Our big toy customer wants a new item for next autumn: a hand-launched flying spinner. It's a small caged propeller toy that a child of eight or up pinches between finger and thumb, flicks like a fidget spinner, then throws indoors. No remote, no steering. Thrown level it should fly off; thrown tilted, up to 30 degrees, it should come back. It should draw rings of light as it turns. They'll take 200,000 a year and they reopen the price every January, so I need our works cost at 5.50 dollars or less, and bought parts in common patterns that more than one supplier makes.

It goes in their standard pack: at most 90 mm across at the widest and 50 mm high. Aim for 20 g; 25 g is the limit. Three minutes of flying per charge, on the 3.7 V lithium type their lab has approved, charged with the micro-USB lead they already pack. Kids will squeeze it with up to 10 N, finger to thumb, while it runs, and nothing may touch the propeller then. It'll hit walls and fall 1.5 m onto tiles. It must stop by itself when it's caught or jammed. EN 71, EN 62115 and ASTM F963 apply. For looks they want their metallic red and flat faces like the rest of the range, with black where the fingers go and black behind that.

We have the usual toy factory: assembly lines, pad printing, a tool room, moulding presses, spraying and vacuum metallising, ultrasonic and hot-tool joining. Outside we have regular suppliers for springs, pressings, turned parts, circuit boards, foam, packaging, motors and batteries.

## Design

**Lifting 25 g on one motor**

I size the lift at the mass limit. 25 g is 0.245 N. A 90 mm pack, less a cage and some room to flex, leaves a propeller of about 64 mm. The ideal power through that disc is 0.245^1.5 / √(2 × 1.2 × 0.00322) = 1.4 W. A small propeller in a cage loses half of what it is given, or more, so I want about 3 W at the shaft. A coreless 8.5 × 20 mm motor gives that: 1.6 mN m × 1,885 rad/s (18,000 rpm) = 3.0 W.

Two propellers turning opposite ways would cancel the reaction. But a second such motor weighs 5.65 g and costs money in every toy, and this toy is supposed to spin. So one motor drives one propeller directly, and the reaction turns the whole body the other way. The rim's mass, far from the axis, then works as a gyroscope. Slanted vanes between hub and rim limit the body's speed and scoop air down. Everything electrical turns with the body, so no wire crosses a joint.

For energy, I estimate 6.2 W in a hover. Two 50 mAh cells in parallel hold 0.1 Ah × 3.7 V = 0.37 Wh, and 85 percent of that lasts 0.05 h. One 100 mAh cell would be simpler, but it would have to stand beside the motor: 3.1 g at 8 mm is 25 g mm out of balance. Two cells, one on each side of the can, cancel.

**Fingers on the axis**

The child holds two caps on the ends of the axis while the body turns between them. A plain pivot is cheapest, but at a 10 N pinch it drags with about 0.2 × 10 N × 1.5 mm = 3 mN m, twice what the motor gives. A ball bearing drags with roughly 0.003 × 10 N × 2.25 mm = 0.07 mN m. So each cap gets a 3 × 6 × 2.5 mm bearing, a stock size.

The pinch must not reach the cells. From the top cap it runs through the bearing into a post on the lid, then through a cup under the lid onto the motor's can, and from there into the hub. At the bottom it meets the cage's open floor. Eight bare bars, 1.1 × 0.9 mm, would fail: 1.25 N each on a 19 mm span held at both ends makes 12 N mm, over 0.15 mm³, so 80 MPa in a plastic that yields near 30. I put a rib 0.8 mm thick and 2.2 to 4.4 mm deep on each bar, unbroken from the pivot to the wall. At 24 mm radius a rib 2 mm deep would be weakest: with the wall taken as a hinge, 14 N mm over 0.53 mm³ gives 26 MPa. That is too close with a propeller running above it, though the wall and the floor's rings help. So the rib is 2.5 mm deep there: 14 / 0.83 = 17 MPa. The weakest place is now at 13 mm radius, with 28 N mm over 1.38 mm³, or 20 MPa.

**Eight flats, two halves, no slides**

The flat faces the customer wants also help the structure. An octagon 74 mm across the flats has corners at 40 mm radius, and the bosses for the screws stand there, 3.4 mm clear of the blade tips. In a round rim of 37 mm radius the same bosses would stand only 0.7 mm off the tips.

At 200,000 a year the shells are injection moulded. The choice is ABS or polypropylene. ABS takes lacquer readily; PP needs flame treatment and a primer before it is metallised and lacquered red. But the moulded pieces come to about 11 g in PP, and ABS would add some 1.8 g. PP also bends in a knock where a stiffer plastic may crack. I take PP.

The cost aim settles the shape of the openings. Closed windows in upright walls would need moving slides in the tools. So the cage splits at 16 mm height, the upper arches open downward at the split, and the lower windows lie in sloping walls where core and cavity meet. Both halves then open straight along the axis. One of the eight vanes leans 20 degrees, so that its light holes form the same way. A strip with four LEDs snaps in behind it.

The halves centre on four 1.4 mm pegs in slots that are 0.2 mm longer radially than they are wide, so a difference in shrinkage doesn't matter. Four 1.4 mm screws hold them. Snaps would save the screws, but the cage takes falls, and screws keep it shut against anything but a tool.

The bottom cap has no windows. Open ones would show the red middle of the floor, and the cage behind them would need a black guard disc, with eight red bars across it. A wider solid floor could also shut that gap, but it would be red. Closing the windows adds 0.26 g, about what the disc would weigh, and saves a piece.

**Packing the hub around the can**

The motor hangs shaft down in a sleeve, gripped by four crush ribs that measure 8.41 mm across for an 8.5 mm can. Air enters through eight vents in the lid, runs down between the ribs and leaves through slots in the floor under the motor. In a hover the winding loses 2.1² × 0.55 = 2.4 W. Over 30 s that is 73 J into 5.5 g of metal, under 30 K. So the controller ends a flight at 30 s, and a thermistor stops the motor at 60 °C.

The board is a ring of FR4 around the can, above the cells. A spring switch starts the motor at 400 rpm of body spin and senses a catch; the controller sees a jam from the lost back-EMF. The slide switch's lever and the micro-USB socket sit in notches of the hub wall, and tongues on the lid close the gaps above them. The socket makes its side heavy, so two long feet stand under the lid on the opposite side. A small rib low on the cage floor, on the socket's own side, keeps the body from leaning as it spins.

The leads end in keyed plugs pressed in from above, so nothing is soldered in the hub. The light strip's plug has three poles and fits no other socket.

**How it goes together**

1. Press the motor in from above. Pass the strip's plug through its slot and snap the strip in. Press the propeller on while the motor's rear can still be backed up.
2. Slide in the cells with their foam pads, lay the board over the can and press in the plugs, the cells' last.
3. Screw the lid down, screw a bearing to its post, and snap the top cap on with the tub backed up from below.
4. Build the lower half with its bearing and cap, with the middle of the floor backed up from inside while the cap snaps on. Then close the cage with the four rim screws.

For service, those four screws open the way to the propeller. The cells are harder to reach: the top cap covers the lid's screws and must be pulled off first.

**Against the brief**

- **Size:** met, 80 mm over the corners where 90 is allowed, and 44.5 mm high where 50 is.
- **Mass:** an estimated 22.7 g as drawn leaves 2.3 g under the 25 g limit. Whether that holds isn't shown until the finger bars and the faster motor are added in and a sample is weighed. The 20 g aim, which the specification still carries, is missed by 2.7 g, which the brief allows.
- **Three minutes:** not shown. On paper the toy as drawn just reaches them, with no reserve and nothing taken off for the tougher propeller. That, the finger bars and the faster winding may each cost some of it, so it must be worked out again with them, then tested. Throws without a rest will end at the temperature cut-out.
- **Tilted throw:** 30 degrees needs 22.7 / cos 30° = 26.2 g of lift, and I estimate 26.5 g at the 2.5 A limit, so on fresh cells it is to be tested. On cells down at 3.5 V, with the winding hot, I expect only 24 g, and there it is missed. The motor needs a faster winding that lifts 26.2 g even then, plus whatever the finger bars and the tougher propeller take. As it gives less torque per ampere, the controller's limit must rise above 2.5 A but stay under the 3 A that the plugs and the cells bear; whether that is enough must be worked out. Level flight and the return are to be tested too.
- **10 N pinch:** I estimate that the floor gives no more than 2.2 mm at its middle. It has 3.6 mm there and about 2.9 mm under the blades. To be tested; contact is likely at 15 N or a little more.
- **Walls and falls:** a 1.5 m fall lands at 5.4 m/s. I expect the rim to reach the blades from about 2 m/s on a flat, so they will touch, and the controller then stops the motor at the drop in back-EMF. Whether both survive is to be tested. Plain PP could shed pieces in running falls, so the propeller is moulded in an impact grade, perhaps at some cost in lift. Whether that sheds none is to be tested too.
- **Stopping when caught or jammed, and the light rings:** provided for, to be tested.
- **EN 71, EN 62115, ASTM F963:** to be tested, above all whether small fingers reach the blades through the lattice. Wherever the standards' test finger does, the cage needs another bar, which costs air.
- **Approved cell type and packed lead:** the lead is met, with a micro-USB B socket. The cells are 3.7 V lithium polymer, but the customer must say whether the lab's approval covers this high-rate 551018 pouch, two in parallel.
- **Looks:** the metallic red, the flat faces and the black caps are met, and so is the black behind the top cap. The bottom cap is closed, so nothing red shows through it.
- **Bought parts:** all in common patterns; second suppliers still to be confirmed.
- **5.50 dollars:** not costed; the works cost at 200,000 a year must be worked out before release. The single motor, the tools without slides and the plugged wiring serve it.

One more weak spot is the snapping on of the caps. It may take 130 N, and that goes through the bearing's balls, which in this size are rated for only about 70 N at rest. So the cap's bead and press fit must be eased, and I want bearings checked for roughness after pressing.

The model below has neither the finger bars, nor the faster motor with its higher current limit, nor the eased fit of the caps. These and the open works cost hold up its release.

design.py (build123d, millimetres) builds the pieces and their assembly, and ends with product, the parts list, where each made piece names the folder of its shop programs. Its other words: bodies: what moves as one, the first standing still; joins: how the copies of a body hold; joints: a tree, each at 0 in the pose drawn; holds_by: the pair that keeps a setting, or hand, or load; stops: copies that meet at the end of a range; cables: drawn only; order: each copy with the way it comes from, and how far; show: about six seconds of the product at work; yearly: how many are made in a year; spec: the ratings, loads, sizes and flows of such a product; drives: what moves each axis; balances: it walks, flies, swims or balances; tolerances: datums, sizes and fits that matter, by piece. Part 1 of 2:

FILE: design.py
"""A hand-launched flying spinner with an eight-sided cage."""
import functools
import math

from build123d import *

# Heights are above the floor. A row of a face is given on the face that looks along +x.

WALL = 0.8
SIDES = 8
SIDE_ANGLE = 360 / SIDES
CORNER_ANGLE = SIDE_ANGLE / 2
SEAM_Z = 16  # the cage halves meet here
RIM = 37  # axis to the flats of the rim
SHUT_DRAFT = 3.5  # of the faces on which the upper cage's core and cavity shut

# Upper cage: arches under a dome
FOOT_Z = 17.6  # the mould parts here, at the step between the feet and the arches
FOOT_STEP = 0.15
ARCH_LEAN = 15
ARCH_WALL = 1.1
ARCH_KNEE_Z = 23.1  # above it the inner face stands upright
ARCH_WINDOW_W = 20.2
ARCH_WINDOW_Y = -0.6  # every arch has one broader foot
ARCH_WINDOW_SIDE_Z = 19.6
ARCH_WINDOW_TOP_Z = 20.7
DOME_TOP_Z = 29.5
DOME_START = 17.5  # the dome is flat inside this radius
DOME_R = 31

# Hub
HUB_R = 15.5
HUB_TOP_Z = 36.9
HUB_DRAFT = 0.15
FLANGE_R = 18.6  # to its corners
FLANGE_Z = (28.7, 29.7)
RIB_ROWS = [(FLANGE_Z[1] - 0.2, 17.4, 2.4), (36, 16.5, 1.4)]  # height, outer radius, width
GUSSET = (17.3, 1.8, 2.2)  # outer radius, width, height
TUB_R = 15.3
TUB_ROUND = 2.4
TUB_FLOOR_Z = (19.7, 20.9)  # at the motor well and at the wall
WELL_R = 7.2
WELL_Z = 15.8
WELL_FLOOR = 1
WELL_CORE = (3.2, 1.1, 5.75)  # two slots core the well behind the sleeve's flats: length, width, distance from the axis
SLEEVE_TOP_Z = 27.5  # grips more than half of the can
SLEEVE_R = (6.15, 7.15)  # inside and outside, at the foot
SLEEVE_FLAT = (4.3, 5.3)  # axis to the flats that part motor and cells: inside and outside, at the foot
SLEEVE_FLAT_W = 8.6  # the flats run on up and carry the board
SLEEVE_DRAFT = 0.5
DUCT_DRAFT = 0.8  # of the sleeve's round faces
SLEEVE_GRIP = 0.09  # the crush ribs are this much under the can
SLEEVE_RIBS = 4  # each in the middle of a wall, which springs
SLEEVE_RIB_W = (0.45, 0.2)  # of a rib's crest, at the foot and at the mouth
SLEEVE_RIB_H = 0.25  # where the duct is wide, the rib stands on a web
NOSE_HOLE = 4
AIR_SLOT = (5.05, 1.9, 19, 21)  # through the well's floor, beside the can: circle, width, angle from the rib, length in degrees
VENTS = (3.2, 20.4, 5)  # four in the tub's floor, between the cells: diameter, spacing in x and in y
CELL_SEAT_X = 2.8  # two ribs under each cell
CELL_WALL_Y = 11.6  # backs each cell's pad against the spin
CELL_WALL_T = 1.2  # at its foot
CELL_STOP = (8.8, 27)  # a rib at each end of a cell: from y, up to this height
POST_CIRCLE = 13.3
POST_ANGLE = 90
POST_D = 2.9
POST_CORE = (1.5, 31.2)  # cored from below: diameter, up to this height
LEDGE_ANGLES = (184, 350)  # the board lies on these ribs
LEDGE_R = 13.2
SWITCH_ANGLE = 255
SWITCH_NOTCH_W = 4.5
NOTCH_ROUND = 0.6
USB_ANGLE = 157.5
USB_NOTCH_W = 8  # for a micro-USB B socket
WIRE_SLOT = (2, 2, 26.4)  # passes the LED strip's plug: y of its middle, width at its top, top

# Vanes: x, y of the lower edge, drop of the lower edge below the top edge
VANE_ROWS = [(18.7, -7.2, 6), (22.75, -6.8, 5.1), (26.8, -6.1, 3.7), (30.85, -4.9, 2.3), (34.9, -3, 0.6)]
VANE_TOP_W = 0.8
VANE_DEPTH = 1.05  # upright thickness of the slanted blade
VANE_SINK = 0.15  # its top edge lies this far under the dome
VANE_CORNER = 1.6
TONGUE = (16.5, 23, 1.2)  # a knee that ties each vane to the flange and the gusset: from x, to x, width
TONGUE_DEPTH = (2.6, 1)  # under the dome, at its root and at its end

# Guard loops: an arc from a corner of the flange to the next arch
LOOP_POINTS = [(12.4, 12.5), (23.5, 14.1), (35, 6.7)]
LOOP_W = 1.1
LOOP_H = 1.5
LOOP_SINK = 0.8  # its middle lies this far under the dome
WEB_W = 1.3  # the web that joins a loop to the vane under it

# LED vane and strip
LED_LEAN = 20  # leans so that core and cavity meet in its holes
LED_Z = 25  # the vane's middle plane is at y = LED_Y at this height
LED_Y = -0.6
LED_HOLE = 2.4
LED_NOTCH = (18.3, 25.1)
LED_PLACES = [(21.8, 24.9), (25.6, 25.4), (29.4, 24.9), (32.6, 23.6)]
LED_EDGE = [(18.7, 22.7), (27, 23.1), (35.2, 21.1)]  # its lower edge
LED_ROOT = (34.2, -3, 0.8, 21)  # block in the arch: from x, from y, to y, underside
STRIP_T = 0.8
STRIP_Y = 0.8  # the face that carries the LEDs
STRIP_X = (17, 34.1)
STRIP_TOP = [(STRIP_X[0], 26.6), (27, 26.6), (STRIP_X[1], 24.3)]
STRIP_EDGE = [(STRIP_X[0], 22.3), (27, 22.7), (STRIP_X[1], 21.4)]
STRIP_BACK_Y = STRIP_Y + STRIP_T
CLIPS = [(23.7, 23.2), (31, 21.3)]  # x, lower end of the finger
CLIP_W = 1.1
CLIP_GRIP = 0.04
HOOK_X = (26.6, 27.5, 28.7)  # the snap arm's sides at its root, and the end of its barb
HOOK_Z = (21.1, 22.2, 26.7)  # its lower end, the barb's ledge, which leaves 0.3 under the seated strip, and its root
HOOK_T = 1
BARB = 0.4

# Corners of the rim
BOSS_CIRCLE = 37.6
BOSS_D = 3.2
BOSS_TOP_Z = 22
SCREW_BOSS_D = 4.3
LOWER_BOSS_Z = 10.8
SCREW_BOSS_DRAFT = 0.7
COUNTERBORE = (2.9, 15.2)  # diameter, height of its floor
PEG_BOSS_DRAFT = 5  # core and cavity shut on its cone, under the boss
PEG = (1.4, 2)  # diameter, height
PEG_PLAY = 0.1
PEG_SLOT = 0.2  # each peg's hole is a radial slot, this much longer than wide, so that the halves centre on each other however they shrink

# Lower cage: a faceted bowl; rows are height and distance from the axis
FLOOR_Z = 5.8
BOWL_WALL = 0.9
PANEL_ROWS = [(FLOOR_Z, 30.3), (8.6, 36.3), (SEAM_Z, RIM)]  # the four solid faces
OPEN_ROWS = [(FLOOR_Z, 30.3), (8.6, 34.6), (14.9, RIM - 0.05), (SEAM_Z, RIM)]  # the four open faces
FACET_ROWS = [(FLOOR_Z, 32.9), (SEAM_Z, 40.4)]  # the eight facets under the corners
CORNER_WINDOW = [(35.4, 5.2), (36, 14.5), (29.4, 17.6), (24.8, 19.1), (24.4, 18.6), (30.4, 12.5)]
PANEL_WINDOW = [(30.4, -10.1), (35.3, -3), (35.3, 3), (30.4, 10.1)]
OPEN_WINDOW = [(38, 0.5), (38, 13.4), (36.1, 13.4), (34.1, 7.8), (30.8, 0.5)]
WINDOW_TOP_Z = 14.8
WINDOW_DRAFT = 1
FLOOR_OPENING = 29.2
FLOOR_RINGS = [(17.4, 18.6), (23.8, 24.8)]
SPOKE_W = 1.1
FLOOR_RIB_W = 0.8  # a rib runs on each spoke, unbroken from the pivot to the wall, and carries the fingers' pinch
FLOOR_RIB = [(4.6, 7.8), (14.5, 9.2), (24, 8.3), (30, 8), (33.4, 9.8), (35.5, 14.8), (RIM, 14.8)]  # its upper edge: radius, height; deeper than the other bars
FLOOR_RIB_DRAFT = 0.6
ARM_RIB = [(4.4, 3.9), (12.2, 4.5), (13.2, FLOOR_Z)]  # its lower edge, inside the cap
ARM_HOOP = 1.1  # width of the ring that ties the ribs together under the floor
FLOOR_HUB_R = 10
FLOOR_PAD_R = FLOOR_RIB[0][0]  # thickens the floor behind the pivot
BALANCE_RIB = (1, 20, 1.8)  # on the floor's edge, under the USB socket, so that the body spins about its axis: thick, long, high

# Caps and their pivots
HEIGHT = 44.5
CAP_R = 15
CAP_H = 5.3
BOTTOM_CAP_H = 4.5  # its shorter skirt stays clear of the floor under a pinch
CAP_DRAFT = 2
CAP_WALL = 1
CAP_ROUND = 0.9
CAP_EDGE = 0.3
CAP_DISH = (13.4, 1.1)  # radius, depth
CAP_WEB = 0.85
CAP_WINDOWS = [(5.4, 9), (10, 13.1)]  # of the top cap; the bottom cap is closed and hides the red floor
CAP_SPOKES = 8
CAP_SPOKE_W = 1
CAP_RIB = (0.7, 2.1)  # under each spoke: width and height of its lower edge
CAP_ANGLE = 26
CAP_HUB_R = 3.9
CAP_RECESS = 5  # room for the screw's head
BEARING = (3, 6, 2.5)  # MR63ZZ: bore, outside, width
BEARING_GRIP = 0.05
BEARING_DEPTH = 2.6  # from the cap's face to the bearing
CAP_BEAD = (0.1, 0.4)  # snaps over the outer ring and strips from the mould: depth, length
POST_PLAY = 0.02  # in the inner ring
LACQUER = 0.02  # on the red pieces
SHOULDER_D = 3.9  # bears on the inner ring only
PIVOT_PLAY = 0.2  # the post ends this far inside the bearing, so that the screw clamps the ring

# Lid
LID_R = 15.3
LID_T = 0.7
LID_BEAD = (0.7, 0.3)  # width, height
LID_DOME = (6.5, 37.8)  # room for the motor's leads: radius, ceiling
LID_CUP = (3.7, 1.7)  # bears on the can's rear rim and centres on it: inside radius of the seat, depth under the lid
LID_CONE = (2.9, 0.7)  # round the post's root, so that the dome bears the push that snaps the top cap on: radius, height
LID_SLOT_W = 3.4  # lets the motor's leads out of the cup
LID_VENTS = (8, 2, 9.2, 0)  # the motor's air comes in here, and the charge lamp shines out: count, diameter, circle, angle
LID_FOOT = (14, 1.2)  # centres the lid and holds the board down: circle, width
LID_FEET = [(68, 4), (182, 4), (278, 42), (340, 20)]  # from angle, length in degrees; the two long ones balance the USB socket
LID_PLAY = 0.1

# Screws: 1.4 mm, thread-forming
SCREW_D = 1.4
SCREW_PITCH = 0.45
PILOT = 1.1
PILOT_DRAFT = 0.02  # on the radius at each end
CLEARANCE = 1.6
PAN_HEAD = (2.5, 0.8)  # diameter, height
WAFER_HEAD = (3.6, 0.5)  # diameter, height
SCREW_L = 4  # rim and lid
PIVOT_SCREW_L = 3

# Propeller: rows are x, then y and height of the leading and of the trailing edge, from the hub's underside
PROP_Z = 11.4
PROP_R = 32
PROP_ANGLE = -6
BLADES = 3
# The blades are set a little finer toward the tips, to suit the motor
BLADE_ROWS = [(3, -1.8, 2.3, 1.8, 1.3), (9, -3.8, 3, 3.4, 1), (15, -5.2, 4, 4, 1), (21, -5.4, 4.7, 3.8, 2), (27, -4.4, 4.9, 2.8, 3.2), (33, -2.8, 4.8, 1.6, 4.2)]
BLADE_T = 0.8
BLADE_EDGE = 0.5
BLADE_CAMBER = 0.04  # of the chord
BLADE_TIP = (8, 6)  # half axes of the tip's rounding
PROP_HUB = (4.3, 3.7)  # radius, height
PROP_BOSS_R = 1.4
PROP_BORE = 0.95  # through, so that a knock from below never meets the shaft's end
PROP_BORE_BAND = 0.03  # either way; the largest bore still grips the shaft
PROP_STOP = 0.25  # the boss stands this far under the motor's nose, which stops such a knock

# Motor: coreless 8520, shut in between the well's floor and the lid
MOTOR_D = 8.5
MOTOR_L = 20
MOTOR_SHAFT = (1, 5)  # diameter, length from the front face
MOTOR_NOSE = (3, 0.5)  # diameter, length
MOTOR_RECESS = 0.4  # the brush cap lies inside the rim
MOTOR_Z = WELL_Z + WELL_FLOOR
MOTOR_REAR_Z = MOTOR_Z + MOTOR_L
MOTOR_AMPS = 2.2  # its rating

# Board, cells, switch and sockets
BOARD_R = 14.2
BOARD_T = 0.8
BOARD_Z = 32.1
BOARD_TOP_Z = BOARD_Z + BOARD_T
BOARD_PLAY = 0.25
BOARD_HOLE = 9.2  # round the can
BOARD_NOTCH = (24, 11.2, 7.4)  # the cells' and the strip's leads come up here: angle, from radius, width
USB_TAB_R = 14.9  # the board reaches into the notch under the socket
CELL = (18, 5.5, 10)  # 551018, one on each side of the motor, so that the body is balanced
CELL_Z = 21.9
CELL_VOLTS = 3.7
CELL_PLAY = 0.2  # at each end
PAD = (7, 8, 1)  # soft foam tape on the cell's outer face, which gives as the cell swells
PAD_ROUND = 1.5
CELL_Y = SLEEVE_FLAT[1]  # the cell's inner face
PAD_Y = CELL_Y + CELL[1]
CELL_MID_Z = CELL_Z + CELL[2] / 2
SWITCH_BODY = (2.6, 6.7, 1.4)  # MSK-12C02: deep, wide, high
SWITCH_FRONT = 14
SWITCH_LEVER = (1.5, 1.3, 1.1)
SWITCH_TRAVEL = 1.5
SWITCH_PINS = (-2.25, 0.75, 2.25)
USB_SHELL = (5, 7.4, 2.4)  # micro-USB B: deep, wide, high
USB_MOUTH = (3.5, 6.9, 1.85, 5.4)  # micro-USB B: deep, wide, high, wide at the floor
USB_PITCH = 0.65
USB_FRONT = 15.5

# Leads: each pair ends in a keyed plug that is pressed into its socket from above
WIRE_D = 0.7  # 30 AWG, of the cells and the motor
STRIP_WIRE_D = 0.55  # 32 AWG
SOCKET = (4.5, 4.2, 1.55)  # 1.2 mm wire-to-board socket, Pico-EZmate pattern: long, wide with two poles, high
PLUG = (3.5, 3.2, 1.3)
PLUG_GRIP = 0.04  # its friction lock: the socket is this much narrower
PLUG_PITCH = 1.2
PLUG_KEY = 0.6  # one corner is cut off
POWER_POLES = 2  # for the cells and the motor
STRIP_POLES = 3  # the strip's plug fits no other socket; the middle pole is free, so no other plug closes a circuit in its socket
CELL_SOCKET = (3.4, 8.4, -10)  # x, y, and the way that its leads leave
MOTOR_SOCKET = (-4.2, 7.7, 215)
LED_SOCKET = (7.9, -2.1, 70)
MOTOR_LEAD_ANGLE = 178  # the way that the leads leave the can
MOTOR_LEAD_BEND = (-7.4, 3.2, 35.2)  # the middle of their bend down to the plug
STRIP_PADS = [(18.6, 25.3), (18.6, 23.7)]  # plus, then minus: x and height on the strip's back

UP = (Align.CENTER, Align.CENTER, Align.MIN)
DOWN = (Align.CENTER, Align.CENTER, Align.MAX)
OUT = (Align.MIN, Align.CENTER, Align.MIN)


def tan(angle):
    return math.tan(math.radians(angle))


def polar(radius, angle, z=0, side=0):
    """The point at this radius and angle, moved anticlockwise by side."""
    return Vector(radius, side, z).rotate(Axis.Z, angle)


def arc(radius, start, length):
    """About the axis, from this angle on for so many degrees."""
    return Edge.make_three_point_arc(*[polar(radius, start + share * length) for share in (0, 0.5, 1)])


def level(z):
    return Plane.XY.offset(z)


def dome_z(radius):
    return DOME_TOP_Z - DOME_R + math.sqrt(DOME_R**2 - max(radius - DOME_START, 0) ** 2)


def arch_x(z):
    """The outer face of an arch at this height."""
    return RIM - (z - FOOT_Z) * tan(ARCH_LEAN)


def led_y(z):
    """The middle plane of the LED vane at this height."""
    return LED_Y + (z - LED_Z) * tan(LED_LEAN)


def upright(angle):
    """A plane through the axis, whose x points along this angle and whose y is the height."""
    return Plane((0, 0, 0), x_dir=polar(1, angle), z_dir=polar(1, angle - 90))


def frustum(rows, sides, facing=0):
    """A solid of flat faces that follow rows of (height, distance from the axis); one of them looks along the angle facing."""
    with BuildPart() as stack:
        for pair in range(sides // 2):
            with BuildSketch(upright(facing + pair * 360 / sides)):
                Polygon(*[(r, z) for z, r in rows], *[(-r, z) for z, r in reversed(rows)], align=None)
            extrude(amount=2 * RIM, both=True, mode=Mode.INTERSECT if pair else Mode.ADD)
    return stack.part


def revolved(points, rounds=None):
    """A profile of (radius, height) turned about z; rounds gives the radius at some of its corners."""
    with BuildPart() as turned:
        with BuildSketch(Plane.XZ) as profile:
            Polygon(*points, align=None)
            for index, radius in (rounds or {}).items():
                fillet(profile.vertices().sort_by_distance(points[index])[0], radius)
        revolve(axis=Axis.Z)
    return turned.part


@functools.cache
def dome(sink=0):
    """All that lies under the dome, lowered by sink."""
    edge, middle = RIM + 4, RIM - 6
    with BuildPart() as under:
        with BuildSketch(Plane.XZ):
            with BuildLine():
                crown = ThreePointArc(*[(r, dome_z(r) - sink) for r in (DOME_START, middle, edge)])
                Polyline(crown @ 1, (edge, FLOOR_Z), (0, FLOOR_Z), (0, DOME_TOP_Z - sink), crown @ 0)
            make_face()
        revolve(axis=Axis.Z)
    return under.part


@functools.cache
def rim_skin(inset=0):
    return frustum([(SEAM_Z, RIM - FOOT_STEP - inset), (FOOT_Z - 0.1, RIM - FOOT_STEP + 0.03 - inset), (FOOT_Z, RIM - inset), (HUB_TOP_Z, arch_x(HUB_TOP_Z) - inset)], SIDES)


def rim():
    """Eight arches, with a boss inside each corner."""
    knee = arch_x(ARCH_KNEE_Z) - ARCH_WALL
    half = ARCH_WINDOW_W / 2
    with BuildPart() as window:
        with BuildSketch(Plane.YZ.shift_origin((0, ARCH_WINDOW_Y, 0)).offset(knee - 1)):
            with BuildLine():
                lintel = ThreePointArc((-half, ARCH_WINDOW_SIDE_Z), (0, ARCH_WINDOW_TOP_Z), (half, ARCH_WINDOW_SIDE_Z))
                Polyline(lintel @ 1, (half + 0.2, SEAM_Z - 1), (-half - 0.2, SEAM_Z - 1), lintel @ 0)
            make_face()
        extrude(amount=5)
    with BuildPart() as arches:
        add(rim_skin())
        add(frustum([(SEAM_Z, RIM - ARCH_WALL + 0.03), (FOOT_Z, RIM - ARCH_WALL), (ARCH_KNEE_Z, knee), (HUB_TOP_Z, knee - 0.2)], SIDES), mode=Mode.SUBTRACT)
        with Locations((0, 0, SEAM_Z)), PolarLocations(BOSS_CIRCLE, SIDES, CORNER_ANGLE):
            Cone(BOSS_D / 2 - 0.06, BOSS_D / 2, BOSS_TOP_Z - SEAM_Z, align=UP)
        add(rim_skin(), mode=Mode.INTERSECT)
        add(dome(), mode=Mode.INTERSECT)
        with PolarLocations(0, SIDES):
            add(window.part, mode=Mode.SUBTRACT)
        with Locations((0, 0, SEAM_Z)), PolarLocations(BOSS_CIRCLE, SIDES // 2, CORNER_ANGLE):
            Cone(PILOT / 2 + PILOT_DRAFT, PILOT / 2 - PILOT_DRAFT, SCREW_L + 0.2, align=UP, mode=Mode.SUBTRACT)
        with BuildSketch(level(SEAM_Z)):
            with PolarLocations(BOSS_CIRCLE, SIDES // 2, -CORNER_ANGLE):
                SlotCenterToCenter(PEG_SLOT, PEG[0] + PEG_PLAY + 2 * PILOT_DRAFT)
        extrude(amount=SCREW_L + 0.2, taper=1, mode=Mode.SUBTRACT)
    return arches.part


@functools.cache
def hub_body(inset=0):
    """Hub, tub and motor well as one turned shape; with an inset, the room inside."""
    top = HUB_TOP_Z + (2 if inset else 0)
    upper = [(HUB_R - inset + 0.05, top)] if inset else [(HUB_R, FLANGE_Z[0] + 0.3), (HUB_R + HUB_DRAFT, FLANGE_Z[0] + 0.6), (HUB_R, top)]
    points = [(0, WELL_Z + inset), (WELL_R - inset, WELL_Z + inset), (WELL_R + 0.2 - inset, TUB_FLOOR_Z[0] + 0.85 * inset),
              (TUB_R - inset, TUB_FLOOR_Z[1] + 0.85 * inset), *upper, (0, top)]
    return revolved(points, {1: 1.2 - inset, 2: 0.4 + inset, 3: TUB_ROUND - inset})


def hub_cores():
    """What the core half forms inside the hub: the holes under the lid's posts, the slots in the well and the slot for the LED leads."""
    y, width, top = WIRE_SLOT
    with BuildPart() as cores:
        with Locations((0, 0, FOOT_Z)):
            with PolarLocations(POST_CIRCLE, 3, POST_ANGLE):
                Cone(POST_CORE[0] / 2 + 0.12, POST_CORE[0] / 2, POST_CORE[1] - FOOT_Z, align=UP)
        with BuildSketch(level(FOOT_Z)):
            with Locations((TUB_R - 0.5, y)):
                flare = 2 * (top - FOOT_Z) * tan(SHUT_DRAFT)
                Rectangle(2.6 + flare, width + flare)
        extrude(amount=top - FOOT_Z, taper=SHUT_DRAFT)
        with BuildSketch(level(WELL_Z - 0.1)):
            with GridLocations(0, 2 * WELL_CORE[2], 1, 2):
                SlotOverall(*WELL_CORE[:2])
        extrude(amount=TUB_FLOOR_Z[0] - WELL_Z, taper=SLEEVE_DRAFT)
    return cores.part


def notch(width, floor):
    """A notch in the hub's edge, with a rounded mouth."""
    with BuildSketch() as outline:
        Polygon((-width / 2, floor), (width / 2, floor), (width / 2 + 0.1, HUB_TOP_Z + 0.1), (-width / 2 - 0.1, HUB_TOP_Z + 0.1), align=None)
        with Locations((0, HUB_TOP_Z + 0.1)):
            Rectangle(width + 2, 1, align=(Align.CENTER, Align.MIN))
        fillet([v for v in outline.vertices() if abs(v.X) < width / 2 + 0.2 and v.Y > floor + 1], NOTCH_ROUND + 0.1)
    return outline.sketch


def duct(radius, flat, foot, top, way):
    """A cone with two flats, which narrows (way 1) or widens (way -1) toward its top."""
    with BuildPart() as flatted:
        with Locations((0, 0, foot)):
            Cone(radius, radius - way * (top - foot) * tan(DUCT_DRAFT), top - foot, align=UP)
        with BuildSketch(level(foot)):
            Rectangle(2 * HUB_R, 2 * flat)
        extrude(amount=top - foot, taper=way * SLEEVE_DRAFT, mode=Mode.INTERSECT)
    return flatted.part


def motor_sleeve():
    """The well's wall runs on upward as a duct, with a flat toward each cell."""
    base, floor = WELL_Z + WALL / 2, TUB_FLOOR_Z[0] + WALL
    outside, flat = SLEEVE_R[1], SLEEVE_FLAT[1]
    with BuildPart() as sleeve:
        add(revolved([(0, base), (WELL_R - WALL / 2, base), (WELL_R - WALL / 2, floor - WALL), (WELL_R + 0.8, floor - WALL / 2), (WELL_R + 0.8, floor), (0, floor)]))
        add(duct(outside, flat, floor, SLEEVE_TOP_Z, 1))
        with BuildSketch(level(floor)):
            Rectangle(SLEEVE_FLAT_W, 2 * flat)
        extrude(amount=BOARD_Z - floor, taper=SLEEVE_DRAFT)
    return sleeve.part


def cell_pockets():
    """Each cell stands on two ribs, between two end stops, the sleeve's flat and a wall behind its pad; that wall also carries the board."""
    floor, (start, top) = TUB_FLOOR_Z[0] + WALL, CELL_STOP
    with BuildPart() as pocket:
        for width, depth in ((PAD[0], CELL_WALL_T), (CELL_WALL_T, HUB_R - CELL_WALL_Y)):
            with BuildSketch(level(floor)):
                with Locations((0, CELL_WALL_Y)):
                    Rectangle(width, depth, align=(Align.CENTER, Align.MIN))
            extrude(amount=BOARD_Z - floor, taper=SLEEVE_DRAFT)
        with BuildSketch(level(floor)):
            with Locations((0, start)), GridLocations(CELL[0] + 2 * CELL_PLAY + WALL + 0.1, 0, 2, 1):
                Rectangle(WALL + 0.1, HUB_R - start, align=(Align.CENTER, Align.MIN))
        extrude(amount=top - floor, taper=SLEEVE_DRAFT)
        with BuildSketch(level(floor - 0.1)):
            with GridLocations(2 * CELL_SEAT_X, 0, 2, 1):
                Rectangle(WALL + 0.1, CELL_WALL_Y + WALL / 2, align=(Align.CENTER, Align.MIN))
        extrude(amount=CELL_Z - floor + 0.1, taper=1)
        mirror(about=Plane.XZ)
        add(hub_body(WALL / 2), mode=Mode.INTERSECT)
    return pocket.solids()


def air_slots():
    circle, width, start, length = AIR_SLOT
    with BuildPart() as slots:
        with BuildSketch(level(MOTOR_Z)):
            for angle in (start, -start - length, 180 + start, 180 - start - length):
                SlotArc(arc(circle, angle, length), width)
        extrude(amount=MOTOR_Z - WELL_Z, dir=(0, 0, -1), taper=2)
    return slots.solids()


def motor_room():
    """The inside of the duct. Four straight crush ribs grip the can; air runs down between them and out through the well's floor."""
    seat, lead_in, reach = (MOTOR_D - SLEEVE_GRIP) / 2, SLEEVE_TOP_Z - 0.8, SLEEVE_R[1]
    wide, narrow = SLEEVE_RIB_W
    with BuildPart() as rib:
        with BuildSketch(Plane.YZ.offset(seat)):
            Polygon((-wide / 2, MOTOR_Z), (wide / 2, MOTOR_Z), (narrow / 2, SLEEVE_TOP_Z), (-narrow / 2, SLEEVE_TOP_Z), align=None)
        extrude(amount=2 * SLEEVE_RIB_H, taper=-20)
        with BuildSketch(level(MOTOR_Z)):
            with Locations((seat + SLEEVE_RIB_H, 0)):
                Rectangle(reach - seat, WALL + 0.4, align=(Align.MIN, Align.CENTER))
        extrude(amount=SLEEVE_TOP_Z - MOTOR_Z, taper=DUCT_DRAFT)
        with BuildSketch(Plane.XZ):
            Polygon((seat, MOTOR_Z), (reach, MOTOR_Z), (reach, SLEEVE_TOP_Z), (seat + 0.4, SLEEVE_TOP_Z), (seat, lead_in), align=None)
        extrude(amount=2, both=True, mode=Mode.INTERSECT)
    with BuildPart() as room:
        add(duct(SLEEVE_R[0], SLEEVE_FLAT[0], MOTOR_Z, BOARD_TOP_Z, -1))
        with PolarLocations(0, SLEEVE_RIBS):
            add(rib.part, mode=Mode.SUBTRACT)
        add(air_slots())
        with Locations((0, 0, WELL_Z)):
            Cylinder(NOSE_HOLE / 2, MOTOR_Z - WELL_Z, align=UP)
    return room.part


def hub():
    with BuildPart() as rib:
        for z, radius, width in RIB_ROWS:
            with BuildSketch(level(z)) as section:
                with Locations((HUB_R - 0.6, 0)):
                    Rectangle(radius - HUB_R + 0.6, width, align=(Align.MIN, Align.CENTER))
                fillet(section.vertices().group_by(Axis.X)[-1], 0.42 * width)
        loft()
        fillet([e for e in rib.edges().group_by(Axis.Z)[-1] if e.center().X > HUB_R - 0.5], 0.45)
        with Locations((HUB_R - 0.5, 0, FLANGE_Z[0] - GUSSET[2] + 0.2)):
            Box(GUSSET[0] - HUB_R + 0.5, GUSSET[1], GUSSET[2], align=OUT)
    with BuildPart() as posts:
        with BuildSketch(level(HUB_TOP_Z)):
            with PolarLocations(POST_CIRCLE + 1.5, 3, POST_ANGLE):
                SlotCenterToCenter(3, POST_D)
        extrude(amount=WELL_Z + 3 - HUB_TOP_Z, taper=-0.5)
        for angle in LEDGE_ANGLES:
            with BuildSketch(level(BOARD_Z)):
                with Locations(Location(polar(LEDGE_R, angle), angle)):
                    Rectangle(3, WALL, align=(Align.MIN, Align.CENTER))
            extrude(amount=WELL_Z + 3 - BOARD_Z, taper=-0.5)
        add(hub_body(WALL / 2), mode=Mode.INTERSECT)
    with BuildPart() as flange:
        with BuildSketch(level(FLANGE_Z[0])):
            RegularPolygon(FLANGE_R, SIDES)
        extrude(amount=FLANGE_Z[1] - FLANGE_Z[0])
        fillet(flange.edges().group_by(Axis.Z)[-1], 0.35)
    with BuildPart() as cup:
        add(hub_body())
        add(flange.part)
        with PolarLocations(0, SIDES):
            add(rib.solids())
        add(hub_body(WALL), mode=Mode.SUBTRACT)
        add(posts.solids())
        add(motor_sleeve())
        add(cell_pockets())
        add(motor_room(), mode=Mode.SUBTRACT)
        with Locations((0, 0, TUB_FLOOR_Z[0])), GridLocations(*VENTS[1:], 2, 2):
            Cylinder(VENTS[0] / 2, 2, align=UP, mode=Mode.SUBTRACT)
        with Locations((0, 0, HUB_TOP_Z)), PolarLocations(POST_CIRCLE, 3, POST_ANGLE):
            Cone(PILOT / 2 - PILOT_DRAFT, PILOT / 2 + PILOT_DRAFT, SCREW_L + 0.2, align=DOWN, mode=Mode.SUBTRACT)
        for angle, width, floor in ((SWITCH_ANGLE, SWITCH_NOTCH_W, BOARD_TOP_Z), (USB_ANGLE, USB_NOTCH_W, BOARD_Z)):
            with BuildSketch(Plane(polar(HUB_R - 1.6, angle), x_dir=polar(1, angle + 90), z_dir=polar(1, angle))):
                add(notch(width, floor))
            extrude(amount=2, mode=Mode.SUBTRACT)
        add(hub_cores().solids(), mode=Mode.SUBTRACT)
    return cup.part


def vane():
    """A slanted, twisted blade between flange and arch; as the body spins it scoops air down to the propeller, and limits the spin."""
    half = VANE_TOP_W / 2
    root, edge, _ = VANE_ROWS[0]
    with BuildPart() as blade:
        for x, y, drop in VANE_ROWS:
            top = dome_z(x) - VANE_SINK
            with BuildSketch(Plane.YZ.offset(x)):
                Polygon((half, top), (-half, top), (y, top - drop), (y, top - drop - VANE_DEPTH), (-half, top - VANE_DEPTH), (half, top - VANE_DEPTH), align=None)
        loft()
        with BuildSketch(level(SEAM_Z)):
            with Locations((root + VANE_CORNER - 0.1, edge + VANE_CORNER - 0.1)):
                Rectangle(VANE_CORNER + 1, VANE_CORNER + 1, align=(Align.MAX, Align.MAX))
                Circle(VANE_CORNER + 0.03, mode=Mode.SUBTRACT)
        extrude(amount=DOME_TOP_Z - SEAM_Z, mode=Mode.SUBTRACT)
    return blade.part


@functools.cache
def over_vane(margin, sink):
    """The room over a vane, from sink under its upper face, reaching margin past its lower edge."""
    half = VANE_TOP_W / 2
    with BuildPart() as room:
        for x, y, drop in VANE_ROWS:
            top = dome_z(x) - VANE_SINK - sink
            with BuildSketch(Plane.YZ.offset(x)):
                Polygon((0, top + 2), (y - margin - (drop + 2) * tan(4), top + 2), (y - margin, top - drop), (y + 0.2, top - drop), (-half, top), (0, top), align=None)
        loft()
    return room.part


def loop(side):
    """A guard bar that lies in the dome; side is 1 or -1."""
    path = Edge.make_three_point_arc(*[(x, side * y, 0) for x, y in LOOP_POINTS])
    with BuildPart() as bar:
        for step in range(9):
            at = path @ (step / 8)
            at += Vector(0, 0, dome_z(at.length) - LOOP_SINK)
            with BuildSketch(Plane(at, x_dir=(0, 0, 1), z_dir=path % (step / 8))):
                SlotOverall(LOOP_H, LOOP_W)
        loft()
    return bar.part


def web():
    """Fills the gap where a guard loop crosses over a vane."""
    path = Edge.make_three_point_arc(*LOOP_POINTS)
    inner, outer = path.radius - WEB_W / 2, path.radius + WEB_W / 2
    with BuildPart() as fill:
        with Locations(path.arc_center):
            add(revolved([(inner - 0.2, FOOT_Z), (outer + 0.2, FOOT_Z), (outer, DOME_TOP_Z), (inner, DOME_TOP_Z)]))
        add(over_vane(1.1, 0.8).rotate(Axis.Z, SIDE_ANGLE), mode=Mode.INTERSECT)
        add(dome(LOOP_SINK), mode=Mode.INTERSECT)
    return fill.part


def led_outline(top):
    """The LED vane seen from the side, up to top(x)."""
    (x0, _), (x1, _), (x2, _) = LED_EDGE
    with BuildSketch() as outline:
        with BuildLine():
            lower = ThreePointArc(*LED_EDGE)
            upper = ThreePointArc(*[(x, top(x)) for x in (x0, x1, x2)])
            Line(lower @ 0, upper @ 0)
            Line(lower @ 1, upper @ 1)
        make_face()
        Polygon((x0, DOME_TOP_Z), (x0, FOOT_Z), (x0 + (DOME_TOP_Z - FOOT_Z) * tan(SHUT_DRAFT), FOOT_Z), align=None, mode=Mode.SUBTRACT)  # its inner end leans
    return outline.sketch


def led_half_holes(way, deep=1.6):
    """The half of each LED hole that opens upward in front of the vane (way 1) or downward behind it (way -1); the two meet on a leaning plane."""
    with BuildPart() as holes:
        for x, z in (LED_NOTCH, *LED_PLACES):
            with BuildSketch(Plane((x, led_y(z), z), x_dir=(1, 0, 0), z_dir=(0, -1, tan(SHUT_DRAFT)))):
                with Locations((0, way * 2.5)):
                    SlotCenterToCenter(5, LED_HOLE, rotation=90)
            extrude(amount=way * deep)
    return holes.solids()


def strip_top_z(x):
    (_, high), (knee, _), (end, low) = STRIP_TOP
    return high + (low - high) * max(x - knee, 0) / (end - knee)


def hook_x(z):
    """The snap arm's outer side at this height."""
    return HOOK_X[1] + (DOME_TOP_Z - z) * tan(SHUT_DRAFT)


def hook():
    """A snap arm that catches the LED strip's lower edge. Its barb stands to one side, where the mould reaches it from above."""
    inner, outer, tip = HOOK_X
    end, ledge, root = HOOK_Z
    face, catch = STRIP_BACK_Y + 0.05, STRIP_BACK_Y - BARB
    with BuildPart() as arm:
        with BuildSketch(Plane.YZ):
            Polygon((led_y(root), root), (face, root), (face + 0.1, end), (face + HOOK_T, end), (face + HOOK_T + 0.1, DOME_TOP_Z), (led_y(DOME_TOP_Z), DOME_TOP_Z), align=None)
        extrude(amount=RIM, both=True)
        with BuildSketch(Plane.XZ):
            Polygon((hook_x(end) - outer + inner, end), (tip, end), (tip, ledge), (hook_x(ledge), ledge), (outer, DOME_TOP_Z), (inner, DOME_TOP_Z), align=None)
        extrude(amount=4, both=True, mode=Mode.INTERSECT)
        add(dome(VANE_SINK / 2), mode=Mode.INTERSECT)
        with BuildSketch(Plane.YZ.offset(tip)):
            Polygon((catch, ledge), (catch, ledge - 0.3), (face + 0.1, end), (face + HOOK_T / 2, end), (face + HOOK_T / 2, ledge), align=None)
        extrude(amount=tip - hook_x(end) - 0.05, dir=(-1, 0, 0))
    return arm.part


def led_vane():
    """The pierced vane, with two clips and a snap arm behind it for the LED strip."""
    half = WALL / 2
    x0, y0, y1, z0 = LED_ROOT
    with BuildPart() as lean:
        with BuildSketch(Plane.YZ):
            Polygon(*[(led_y(z) + side * half, z) for side, z in ((-1, FOOT_Z), (1, FOOT_Z), (1, HUB_TOP_Z), (-1, HUB_TOP_Z))], align=None)
        extrude(amount=RIM)
    with BuildPart() as root:
        with Locations((x0, (y0 + y1) / 2, z0)):
            Box(2, y1 - y0, 5, align=OUT)
        add(rim_skin(ARCH_WALL / 2), mode=Mode.INTERSECT)
        add(dome(VANE_SINK / 2), mode=Mode.INTERSECT)
    with BuildPart() as clips:
        for x, end in CLIPS:
            ceiling = strip_top_z(x - CLIP_W / 2)
            seat, finger = STRIP_Y + CLIP_GRIP / 2, STRIP_BACK_Y - CLIP_GRIP / 2
            back, foot = finger + CLIP_W + 0.2, ceiling - 2.4
            with BuildSketch(Plane.YZ.offset(x)):
                Polygon((led_y(foot), foot), (seat - 0.2, foot), (seat, foot + 0.5), (seat, ceiling), (finger, ceiling), (finger, foot + 0.5), (finger + 0.15, end),
                        (back - 0.1, end), (back, DOME_TOP_Z), (led_y(DOME_TOP_Z), DOME_TOP_Z), align=None)
            extrude(amount=CLIP_W, both=True)
        with BuildSketch(Plane.XZ):
            for x, end in CLIPS:
                draft = (DOME_TOP_Z - end) * tan(0.6)
                Polygon((x - CLIP_W / 2 + draft, end), (x + CLIP_W / 2 - draft, end), (x + CLIP_W / 2, DOME_TOP_Z), (x - CLIP_W / 2, DOME_TOP_Z), align=None)
        extrude(amount=4, both=True, mode=Mode.INTERSECT)
        add(dome(VANE_SINK / 2), mode=Mode.INTERSECT)
    with BuildPart() as plate:
        with BuildSketch(Plane.XZ):
            add(led_outline(lambda x: dome_z(x) - VANE_SINK))
        extrude(amount=4, both=True)
        add(lean.part, mode=Mode.INTERSECT)
        add(led_half_holes(1), mode=Mode.SUBTRACT)
        add(led_half_holes(-1), mode=Mode.SUBTRACT)
        add([root.part, hook(), *clips.solids()])
    return plate.part


@functools.cache
def tongue():
    root, end, width = TONGUE
    deep, shallow = TONGUE_DEPTH
    with BuildPart() as knee:
        with BuildSketch(Plane.XZ):
            Polygon((root, DOME_TOP_Z - deep), (GUSSET[0] + 1, DOME_TOP_Z - deep), (end, dome_z(end) - shallow), (end, dome_z(end)), (FLANGE_R + 0.5, DOME_TOP_Z), (root, DOME_TOP_Z), align=None)
        extrude(amount=width / 2, both=True)
    return knee.part


@functools.cache
def make_upper_cage():
    with BuildPart() as cage:
        add(hub())
        with PolarLocations(0, SIDES - 1, SIDE_ANGLE, 360 - SIDE_ANGLE):
            add(vane())
            add(tongue())
        add(led_vane())
        with Locations((0, led_y(FLANGE_Z[0] + 0.2), 0)):
            add(tongue())
        add(rim())
        with PolarLocations(0, SIDES // 2):
            add(web())
            add(loop(1))
            add(loop(-1))
    return cage.part


@functools.cache
def bowl_skin(above=0):
    """The outside of the lower cage; with above, it runs on past the seam."""
    def run_on(rows):
        (z0, r0), (z1, r1) = rows[-2:]
        return [*rows[:-1], (z1 + above, r1 + above * (r1 - r0) / (z1 - z0))]

    with BuildPart() as skin:
        add(frustum(run_on(PANEL_ROWS), 4))
        add(frustum(run_on(OPEN_ROWS), 4, SIDE_ANGLE), mode=Mode.INTERSECT)
        add(frustum(run_on(FACET_ROWS), SIDES, CORNER_ANGLE), mode=Mode.INTERSECT)
    return skin.part


@functools.cache
def bowl_room():
    with BuildPart() as room:
        add(bowl_skin(3))
        offset(amount=-BOWL_WALL, kind=Kind.INTERSECTION)
    return room.part


def corner_bosses(angle, diameter, draft):
    """Four bosses inside every other corner of the lower cage."""
    with BuildPart() as bosses:
        with Locations((0, 0, LOWER_BOSS_Z)), PolarLocations(BOSS_CIRCLE, SIDES // 2, angle):
            Cone(diameter / 2 + (SEAM_Z - LOWER_BOSS_Z) * tan(draft), diameter / 2, SEAM_Z - LOWER_BOSS_Z, align=UP)
        add(bowl_skin(), mode=Mode.INTERSECT)
    return bosses.solids()


def bowl_windows():
    """The windows in the bowl's wall, as the mould's steel stands in them."""
    with BuildPart() as windows:
        for outline, facing in ((CORNER_WINDOW, 0), (PANEL_WINDOW, 0), (OPEN_WINDOW, SIDE_ANGLE)):
            with BuildSketch(mode=Mode.PRIVATE) as window:
                Polygon(*outline, align=None)
                if outline is not PANEL_WINDOW:
                    mirror(about=Plane.XZ)
            with BuildSketch(level(FLOOR_Z)):
                with PolarLocations(0, SIDES // 2, facing):
                    add(window.sketch)
        extrude(amount=WINDOW_TOP_Z - FLOOR_Z, dir=(0, 0, 1), taper=WINDOW_DRAFT)
    return windows.solids()


def pivot_post(root, tip, coat=0):
    """A shoulder and a seat for a bearing's inner ring, from the height root to the bearing's far face at tip; a coat fills the seat up to size."""
    way, seat = math.copysign(1, tip - root), (BEARING[0] - POST_PLAY) / 2 - coat
    shoulder, end = tip - way * BEARING[2], tip - way * PIVOT_PLAY
    return revolved([(0, root), (SHOULDER_D / 2, root), (SHOULDER_D / 2, shoulder), (seat, shoulder), (seat, end - way * 0.3), (seat - 0.15, end), (0, end)])


def floor_rib():
    """Deepest where the pinch bends the floor most; it crosses the panel's window and runs up the wall."""
    (_, top), (end, _), (start, low) = FLOOR_RIB[0], FLOOR_RIB[-1], ARM_RIB[0]
    half, widest = FLOOR_RIB_W / 2, FLOOR_Z + BOWL_WALL / 2
    with BuildPart() as rib:
        with BuildSketch(Plane.XZ):
            Polygon((FLOOR_PAD_R - 0.1, top), *FLOOR_RIB, (end, FLOOR_Z), *reversed(ARM_RIB[1:]), (start + ARM_HOOP / 2, low), (start + ARM_HOOP / 2, widest), (FLOOR_PAD_R - 0.1, widest), align=None)
        extrude(amount=FLOOR_RIB_W, both=True)
        with BuildSketch(Plane.YZ):
            with BuildLine():
                Polyline((0, 0), (half - widest * tan(FLOOR_RIB_DRAFT), 0), (half, widest), (half - (SEAM_Z - widest) * tan(FLOOR_RIB_DRAFT), SEAM_Z), (0, SEAM_Z))
                mirror(about=Plane.YZ)
            make_face()
        extrude(amount=RIM, mode=Mode.INTERSECT)
    return rib.part


def floor_ribs():
    start, low = ARM_RIB[0]
    with BuildPart() as ribs:
        add(revolved([(start, FLOOR_Z + 0.1), (start + 0.04, low), (start + ARM_HOOP - 0.04, low), (start + ARM_HOOP, FLOOR_Z + 0.1)]))
        with PolarLocations(0, SIDES):
            add(floor_rib())
        add(bowl_skin() + Cylinder(CAP_R, FLOOR_Z + 0.1, align=UP, mode=Mode.PRIVATE), mode=Mode.INTERSECT)
    return ribs.part


@functools.cache
def make_lower_cage():
    floor_top = FLOOR_Z + BOWL_WALL
    with BuildPart() as cage:
        add(bowl_skin())
        add(bowl_room(), mode=Mode.SUBTRACT)
        add(corner_bosses(-CORNER_ANGLE, BOSS_D, PEG_BOSS_DRAFT))
        add(bowl_windows(), mode=Mode.SUBTRACT)
        with BuildSketch(mode=Mode.PRIVATE) as lattice:
            for ring_in, ring_out in reversed(FLOOR_RINGS):
                Circle(ring_out)
                Circle(ring_in, mode=Mode.SUBTRACT)
            with PolarLocations(0, SIDES):
                Rectangle(FLOOR_OPENING + 0.5, SPOKE_W, align=(Align.MIN, Align.CENTER))
            Circle(FLOOR_HUB_R)
        with BuildSketch(level(FLOOR_Z)):
            RegularPolygon(FLOOR_OPENING, SIDES, major_radius=False, rotation=CORNER_ANGLE)
            add(lattice.sketch, mode=Mode.SUBTRACT)
        extrude(amount=BOWL_WALL, mode=Mode.SUBTRACT)
        add(corner_bosses(CORNER_ANGLE, SCREW_BOSS_D, SCREW_BOSS_DRAFT))
        with PolarLocations(BOSS_CIRCLE, SIDES // 2, CORNER_ANGLE):
            with Locations((0, 0, COUNTERBORE[1])):
                Cone(COUNTERBORE[0] / 2 + 0.08, COUNTERBORE[0] / 2, COUNTERBORE[1] - FLOOR_Z - 2, align=DOWN, mode=Mode.SUBTRACT)
                Cylinder(CLEARANCE / 2, SEAM_Z - COUNTERBORE[1], align=UP, mode=Mode.SUBTRACT)
        with PolarLocations(BOSS_CIRCLE, SIDES // 2, -CORNER_ANGLE):
            add(revolved([(0, SEAM_Z), (PEG[0] / 2, SEAM_Z), (PEG[0] / 2, SEAM_Z + PEG[1] - 0.4), (PEG[0] / 2 - 0.25, SEAM_Z + PEG[1]), (0, SEAM_Z + PEG[1])]))
        with Locations((0, 0, floor_top)):
            Cylinder(FLOOR_PAD_R, FLOOR_RIB[0][1] - floor_top, align=UP)
        add(floor_ribs())
        with Locations((-FLOOR_OPENING, 0, floor_top)):
            Box(*BALANCE_RIB, align=(Align.MAX, Align.CENTER, Align.MIN))
        add(pivot_post(FLOOR_Z, BEARING_DEPTH, LACQUER))
        with Locations((0, 0, BEARING_DEPTH)):
            Cone(PILOT / 2 + PILOT_DRAFT, PILOT / 2 - PILOT_DRAFT, PIVOT_SCREW_L + 0.6, align=UP, mode=Mode.SUBTRACT)
    return cage.part


def dish_z(radius):
    """The cap's hollow face, above its open side."""
    rim, depth = CAP_DISH
    sphere = (rim**2 + depth**2) / (2 * depth)
    return CAP_H - depth + sphere - math.sqrt(sphere**2 - radius**2)


def finger_cap(height, pierced=True):
    """Its face is on z = CAP_H, and its skirt ends this far under it; pierced, it has windows between its spokes."""
    edge = CAP_H - height
    seat, seat_top = (BEARING[1] - BEARING_GRIP) / 2, CAP_H - BEARING_DEPTH
    rim, recess, lean = CAP_DISH[0], CAP_RECESS / 2, tan(CAP_DRAFT)
    skirt, under = CAP_R - CAP_WALL, CAP_H - CAP_WEB
    ring, bead = seat_top - BEARING[2], seat - CAP_BEAD[0]  # the bearing's inner face; the bead behind its chamfer
    mouth, roof = ring - CAP_BEAD[1], seat_top + WAFER_HEAD[1] + 0.3
    with BuildPart() as rib:
        start, end, low = CAP_HUB_R - 0.4, skirt + 0.2, CAP_RIB[1]
        with BuildSketch(Plane.XZ):
            Polygon((start, low), (end, low), (end, CAP_H - CAP_WEB / 2), (start, dish_z(start) - CAP_WEB + 0.1), align=None)
        extrude(amount=CAP_SPOKE_W, both=True)
        with BuildSketch(Plane.YZ):
            half, grown = CAP_RIB[0] / 2, (CAP_H - low) * tan(1)
            Polygon((-half, low), (half, low), (half + grown, CAP_H), (-half - grown, CAP_H), align=None)
        extrude(amount=CAP_R, both=True, mode=Mode.INTERSECT)
    with BuildPart() as cap:
        with BuildSketch(Plane.XZ) as profile:
            with BuildLine():
                face = ThreePointArc(*[(r, dish_z(r)) for r in (recess, rim / 2, rim)])
                back = ThreePointArc(*[(r, dish_z(r) - CAP_WEB) for r in (CAP_HUB_R + 0.06, rim / 2, rim)])
                Polyline(face @ 1, (CAP_R - CAP_H * lean, CAP_H), (CAP_R - edge * lean, edge), (skirt - edge * lean, edge), (skirt - under * lean, under), back @ 1)
                Polyline(back @ 0, (CAP_HUB_R, mouth), (seat + 0.15, mouth), (bead, ring - 0.1), (bead, ring - 0.03), (seat, ring + 0.07), (seat, seat_top), (recess, seat_top),
                         (recess, roof), (0, roof), (0, dish_z(recess)), face @ 0)
            make_face()
            fillet(profile.vertices().sort_by_distance((CAP_R, CAP_H))[0], CAP_ROUND)
            fillet(profile.vertices().sort_by_distance((CAP_R, edge))[0], CAP_EDGE)
        revolve(axis=Axis.Z)
        if pierced:
            with BuildSketch(level(seat_top)) as windows:
                for inner, outer in reversed(CAP_WINDOWS):
                    Circle(outer)
                    Circle(inner, mode=Mode.SUBTRACT)
                with PolarLocations(0, CAP_SPOKES):
                    Rectangle(CAP_R, CAP_SPOKE_W, align=(Align.MIN, Align.CENTER), mode=Mode.SUBTRACT)
                fillet(windows.vertices(), 0.4)
            extrude(amount=CAP_H, mode=Mode.SUBTRACT)
        with PolarLocations(0, CAP_SPOKES):
            add(rib.part)
    return cap.part


@functools.cache
def make_cap():
    return finger_cap(CAP_H)


@functools.cache
def make_bottom_cap():
    return finger_cap(BOTTOM_CAP_H, pierced=False)


@functools.cache
def make_lid():
    """Lies on the hub's edge, which is its z = 0. Its cup stands on the motor's can, so that a pinch or a fall on the top cap goes past the cells."""
    room, ceiling, post_top = LID_DOME[0], LID_DOME[1] - HUB_TOP_Z, HEIGHT - BEARING_DEPTH - HUB_TOP_Z
    (seat, depth), rear, bore = LID_CUP, MOTOR_REAR_Z - HUB_TOP_Z, (MOTOR_D + LID_PLAY) / 2
    bead = LID_R - LID_BEAD[0]
    high = LID_T + LID_BEAD[1]
    with BuildPart() as cup:
        add(revolved([(seat, ceiling), (seat, rear), (bore, rear), (bore, 0.4 - depth), (bore + 0.25, -depth), (bore + LID_T + 0.05, -depth), (bore + LID_T + 0.1, ceiling)]))
        with BuildSketch(level(ceiling)):
            Rectangle(room, LID_SLOT_W, rotation=MOTOR_LEAD_ANGLE, align=(Align.MIN, Align.CENTER))
        extrude(amount=-ceiling - depth, mode=Mode.SUBTRACT)
    with BuildPart() as lid:
        add(revolved([(0, ceiling), (room, ceiling), (room + ceiling, 0), (LID_R, 0), (LID_R, high), (bead + 0.1, high), (bead, LID_T), (room + ceiling + 0.3, LID_T),
                      (room + 0.3, ceiling + LID_T), (0, ceiling + LID_T)], {4: 0.4, 8: 0.6}))
        add(cup.part)
        add(pivot_post(ceiling + 0.2, post_top))
        with Locations((0, 0, ceiling + LID_T)):
            Cone(LID_CONE[0], SHOULDER_D / 2, LID_CONE[1], align=UP)
        count, diameter, circle, first = LID_VENTS
        with PolarLocations(circle, count, first):
            Hole(diameter / 2)
        for angle, gap, part in ((SWITCH_ANGLE, SWITCH_NOTCH_W, SWITCH_BODY), (USB_ANGLE, USB_NOTCH_W, USB_SHELL)):
            with BuildSketch():
                Circle(LID_R)
                Circle(LID_R - WALL, mode=Mode.SUBTRACT)
                Rectangle(HUB_R, gap - 2 * LID_PLAY, rotation=angle, align=(Align.MIN, Align.CENTER), mode=Mode.INTERSECT)
            extrude(amount=BOARD_TOP_Z + part[2] + LID_PLAY - HUB_TOP_Z)
        with BuildSketch():
            for start, length in LID_FEET:
                SlotArc(arc(LID_FOOT[0], start, length), LID_FOOT[1])
        extrude(amount=HUB_TOP_Z - BOARD_TOP_Z, dir=(0, 0, -1), taper=1)
        with Locations((0, 0, post_top)):
            Hole(PILOT / 2, PIVOT_SCREW_L + 0.6)  # blind, so that the screw never meets the motor's leads
        with PolarLocations(POST_CIRCLE, 3, POST_ANGLE):
            Hole(CLEARANCE / 2)
    return lid.part


def blade_line(row, lift=0, crown=0):
    """Three points of a blade's cambered line, from the leading to the trailing edge."""
    _, y0, z0, y1, z1 = row
    return (y0, z0 + lift), ((y0 + y1) / 2, (z0 + z1) / 2 + BLADE_CAMBER * (y1 - y0) + lift + crown), (y1, z1 + lift)


@functools.cache
def make_propeller():
    """Turns clockwise seen from above, and blows down."""
    radius, height = PROP_HUB
    crown, boss = (BLADE_T - BLADE_EDGE) / 2, MOTOR_Z - MOTOR_NOSE[1] - PROP_STOP - PROP_Z
    with BuildPart() as blade:
        for row in BLADE_ROWS:
            with BuildSketch(Plane.YZ.offset(row[0])):
                with BuildLine():
                    back = ThreePointArc(*blade_line(row, BLADE_EDGE / 2, crown))
                    face = ThreePointArc(*blade_line(row, -BLADE_EDGE / 2, -crown))
                    Line(back @ 0, face @ 0)
                    Line(back @ 1, face @ 1)
                make_face()
        loft()
        with BuildSketch(level(-1)):
            with Locations((PROP_R - BLADE_TIP[0], 0)):
                Ellipse(*BLADE_TIP)
                Rectangle(PROP_R, 3 * BLADE_TIP[1], align=(Align.MAX, Align.CENTER))
        extrude(amount=2 * height + 1, mode=Mode.INTERSECT)
    with BuildPart() as propeller:
        add(revolved([(0, 0), (radius, 0), (radius - 0.06, height), (0, height)], {2: 0.6}))
        with PolarLocations(0, BLADES):
            add(blade.part)
        with BuildSketch():
            Circle(radius - WALL)
            Circle(PROP_BOSS_R, mode=Mode.SUBTRACT)
            with PolarLocations(0, BLADES):
                Rectangle(radius, WALL, align=(Align.MIN, Align.CENTER), mode=Mode.SUBTRACT)
        extrude(amount=height - WALL, mode=Mode.SUBTRACT)
        Cylinder(PROP_BOSS_R, boss, align=UP)
        with Locations((0, 0, boss)):
            CounterSinkHole(PROP_BORE / 2, PROP_BORE / 2 + 0.3)
    return propeller.part


def board_outline():
    with BuildSketch() as outline:
        Circle(BOARD_R)
        Rectangle(USB_TAB_R, USB_NOTCH_W - 2 * BOARD_PLAY, rotation=USB_ANGLE, align=(Align.MIN, Align.CENTER))
        with PolarLocations(POST_CIRCLE + 1.5, 3, POST_ANGLE):
            SlotCenterToCenter(3, POST_D + 2 * BOARD_PLAY, mode=Mode.SUBTRACT)
        fillet([v for v in outline.vertices() if Vector(v).length > BOARD_R - 0.1 and (Vector(v) - polar(BOARD_R, USB_ANGLE)).length < USB_NOTCH_W / 2 + 0.2], 0.5)
        Circle(BOARD_HOLE / 2, mode=Mode.SUBTRACT)
        angle, start, width = BOARD_NOTCH
        with Locations(Location(polar(start, angle), angle)):
            RectangleRounded(BOARD_R, width, 1, align=(Align.MIN, Align.CENTER), mode=Mode.SUBTRACT)
    return outline.sketch


@functools.cache
def make_control_board():
    with BuildPart() as board:
        extrude(board_outline(), amount=BOARD_T)
    return board.part


def strip_outline():
    """The LED strip lying flat: its x is the distance from the axis, its y the height above LED_Z."""
    with BuildSketch() as outline:
        with Locations((0, -LED_Z)):
            with BuildLine():
                lower = ThreePointArc(*STRIP_EDGE)
                Polyline(lower @ 0, *STRIP_TOP, lower @ 1)
            add(make_face(mode=Mode.PRIVATE))
    return outline.sketch


@functools.cache
def make_led_strip():
    with BuildPart() as strip:
        extrude(strip_outline(), amount=STRIP_T, dir=(0, 0, 1))
    return strip.part


@functools.cache
def make_cell_pad():
    with BuildPart() as pad:
        with BuildSketch():
            RectangleRounded(PAD[0], PAD[1], PAD_ROUND)
        extrude(amount=PAD[2])
    return pad.part


def make_cell():
    with BuildPart() as cell:
        Box(*CELL, align=UP)
        fillet(cell.edges(), 1)
    return cell.part


def make_motor_can():
    """The front face is on z = 0, and the shaft points to +z."""
    with BuildPart() as can:
        Cylinder(MOTOR_D / 2, MOTOR_L, align=DOWN)
        fillet(can.edges().group_by(Axis.Z)[-1], 0.4)
        Cylinder(MOTOR_NOSE[0] / 2, MOTOR_NOSE[1], align=UP)
        with Locations((0, 0, -MOTOR_L)):
            Cylinder(MOTOR_D / 2 - 0.5, MOTOR_RECESS, align=UP, mode=Mode.SUBTRACT)
        with PolarLocations(MOTOR_D * 0.3, 3, 90):
            Hole(0.35, 0.6)  # vent dimples
        with Locations((0, 0, MOTOR_NOSE[1])):
            Hole(MOTOR_SHAFT[0] / 2 + 0.03, MOTOR_L - 1.5)
    return can.part


def make_motor_shaft():
    with BuildPart() as shaft:
        with Locations((0, 0, MOTOR_SHAFT[1])):
            Cylinder(MOTOR_SHAFT[0] / 2, MOTOR_SHAFT[1] + MOTOR_L - 3, align=DOWN)
        chamfer(shaft.edges().group_by(Axis.Z)[-1], 0.1)
    return shaft.part


def make_inner_ring():
    with BuildPart() as ring:
        Cylinder(SHOULDER_D / 2, BEARING[2], align=UP)
        Hole(BEARING[0] / 2)
    return ring.part


def make_outer_ring():
    """With its balls and shields."""
    with BuildPart() as ring:
        Cylinder(BEARING[1] / 2, BEARING[2], align=UP)
        chamfer(ring.edges().filter_by(GeomType.CIRCLE), 0.1)
        Hole(SHOULDER_D / 2 + 0.03)
        with Locations((0, 0, 0), (0, 0, BEARING[2])):
            Cylinder(CAP_RECESS / 2 + 0.1, 0.4, mode=Mode.SUBTRACT)
    return ring.part


def screw(length, head):
    """A blunt thread-forming screw for plastics, with a cross recess; head is its diameter and height."""
    radius, (diameter, top) = SCREW_D / 2, head
    with BuildPart() as part:
        add(revolved([(0, -length), (radius - 0.2, -length), (radius, 0.4 - length), (radius, 0), (diameter / 2, 0), (diameter / 2, top), (0, top)], {5: 0.4}))
        with BuildSketch(level(top)):
            Rectangle(1.4, 0.35)
            Rectangle(0.35, 1.4)
        extrude(amount=-0.55 * top, mode=Mode.SUBTRACT)
    return part.part


def make_screw():
    return screw(SCREW_L, PAN_HEAD)


def make_pivot_screw():
    """Turns with its post and inner ring; the friction of its formed thread locks it against the bearing's drag."""
    return screw(PIVOT_SCREW_L, WAFER_HEAD)


def make_switch_body():
    """Its front is on x = 0, and it stands on the board at z = 0."""
    deep, wide, high = SWITCH_BODY
    with BuildPart() as body:
        with Locations((-deep, 0, 0)):
            Box(deep, wide, high, align=OUT)
        with Locations((-0.5, 0, 0.2)):
            Box(0.5, SWITCH_LEVER[1] + SWITCH_TRAVEL, high - 0.3, align=OUT, mode=Mode.SUBTRACT)
        with Locations(*[(-deep - 0.8, y, 0) for y in SWITCH_PINS]):
            Box(0.8, 0.4, 0.15, align=OUT)
        with Locations((-deep, 0, 0)):
            Box(0.6, wide + 1, 0.15, align=OUT)
    return body.part


def make_switch_lever():
    out, wide, high = SWITCH_LEVER
    with BuildPart() as lever:
        with Locations((-0.47, 0, 0.23)):
            Box(out + 0.47, wide, high - 0.06, align=OUT)
        fillet(lever.edges().filter_by(Axis.Z).group_by(Axis.X)[-1], 0.2)
    return lever.part


def make_usb_socket():
    """Micro-USB B receptacle: its mouth is on x = 0, and it stands on the board at z = 0."""
    deep, wide, high = USB_SHELL
    reach, mouth, gap, floor = USB_MOUTH
    sheet = (high - gap) / 2
    with BuildPart() as socket:
        with BuildSketch(Plane.YZ) as shell:
            with Locations((0, high / 2)):
                Rectangle(wide, high)
            chamfer(shell.vertices().group_by(Axis.Y)[0], (mouth - floor) / 2 + 0.1)
        extrude(amount=-deep)
        with BuildSketch(Plane.YZ) as opening:
            with Locations((0, high / 2)):
                Rectangle(mouth, gap)
            chamfer(opening.vertices().group_by(Axis.Y)[0], (mouth - floor) / 2)
            with Locations((0, high - sheet - 0.55)):
                Rectangle(5, 0.6, mode=Mode.SUBTRACT)  # the tongue with the contacts
        extrude(amount=-reach, mode=Mode.SUBTRACT)
        with Locations((-deep - 0.7, 0, 0)), GridLocations(0, USB_PITCH, 1, 5):
            Box(0.7, 0.25, 0.15, align=OUT)
    return socket.part


def plug_outline(poles, grip=0):
    with BuildSketch() as outline:
        Rectangle(PLUG[0], PLUG[1] + (poles - 2) * PLUG_PITCH - grip)
        chamfer(outline.vertices().sort_by_distance((-PLUG[0], -PLUG[1]))[0], PLUG_KEY)
    return outline.sketch


def make_socket(poles=POWER_POLES):
    """Stands on the board at z = 0; the leads leave toward +x."""
    long, wide, high = SOCKET
    with BuildPart() as socket:
        Box(long, wide + (poles - 2) * PLUG_PITCH, high, align=UP)
        with BuildSketch(level(high - PLUG[2])):
            add(plug_outline(poles, PLUG_GRIP))
            Rectangle(long, (poles - 1) * PLUG_PITCH + WIRE_D + 0.1, align=(Align.MIN, Align.CENTER))
        extrude(amount=PLUG[2], mode=Mode.SUBTRACT)
    return socket.part
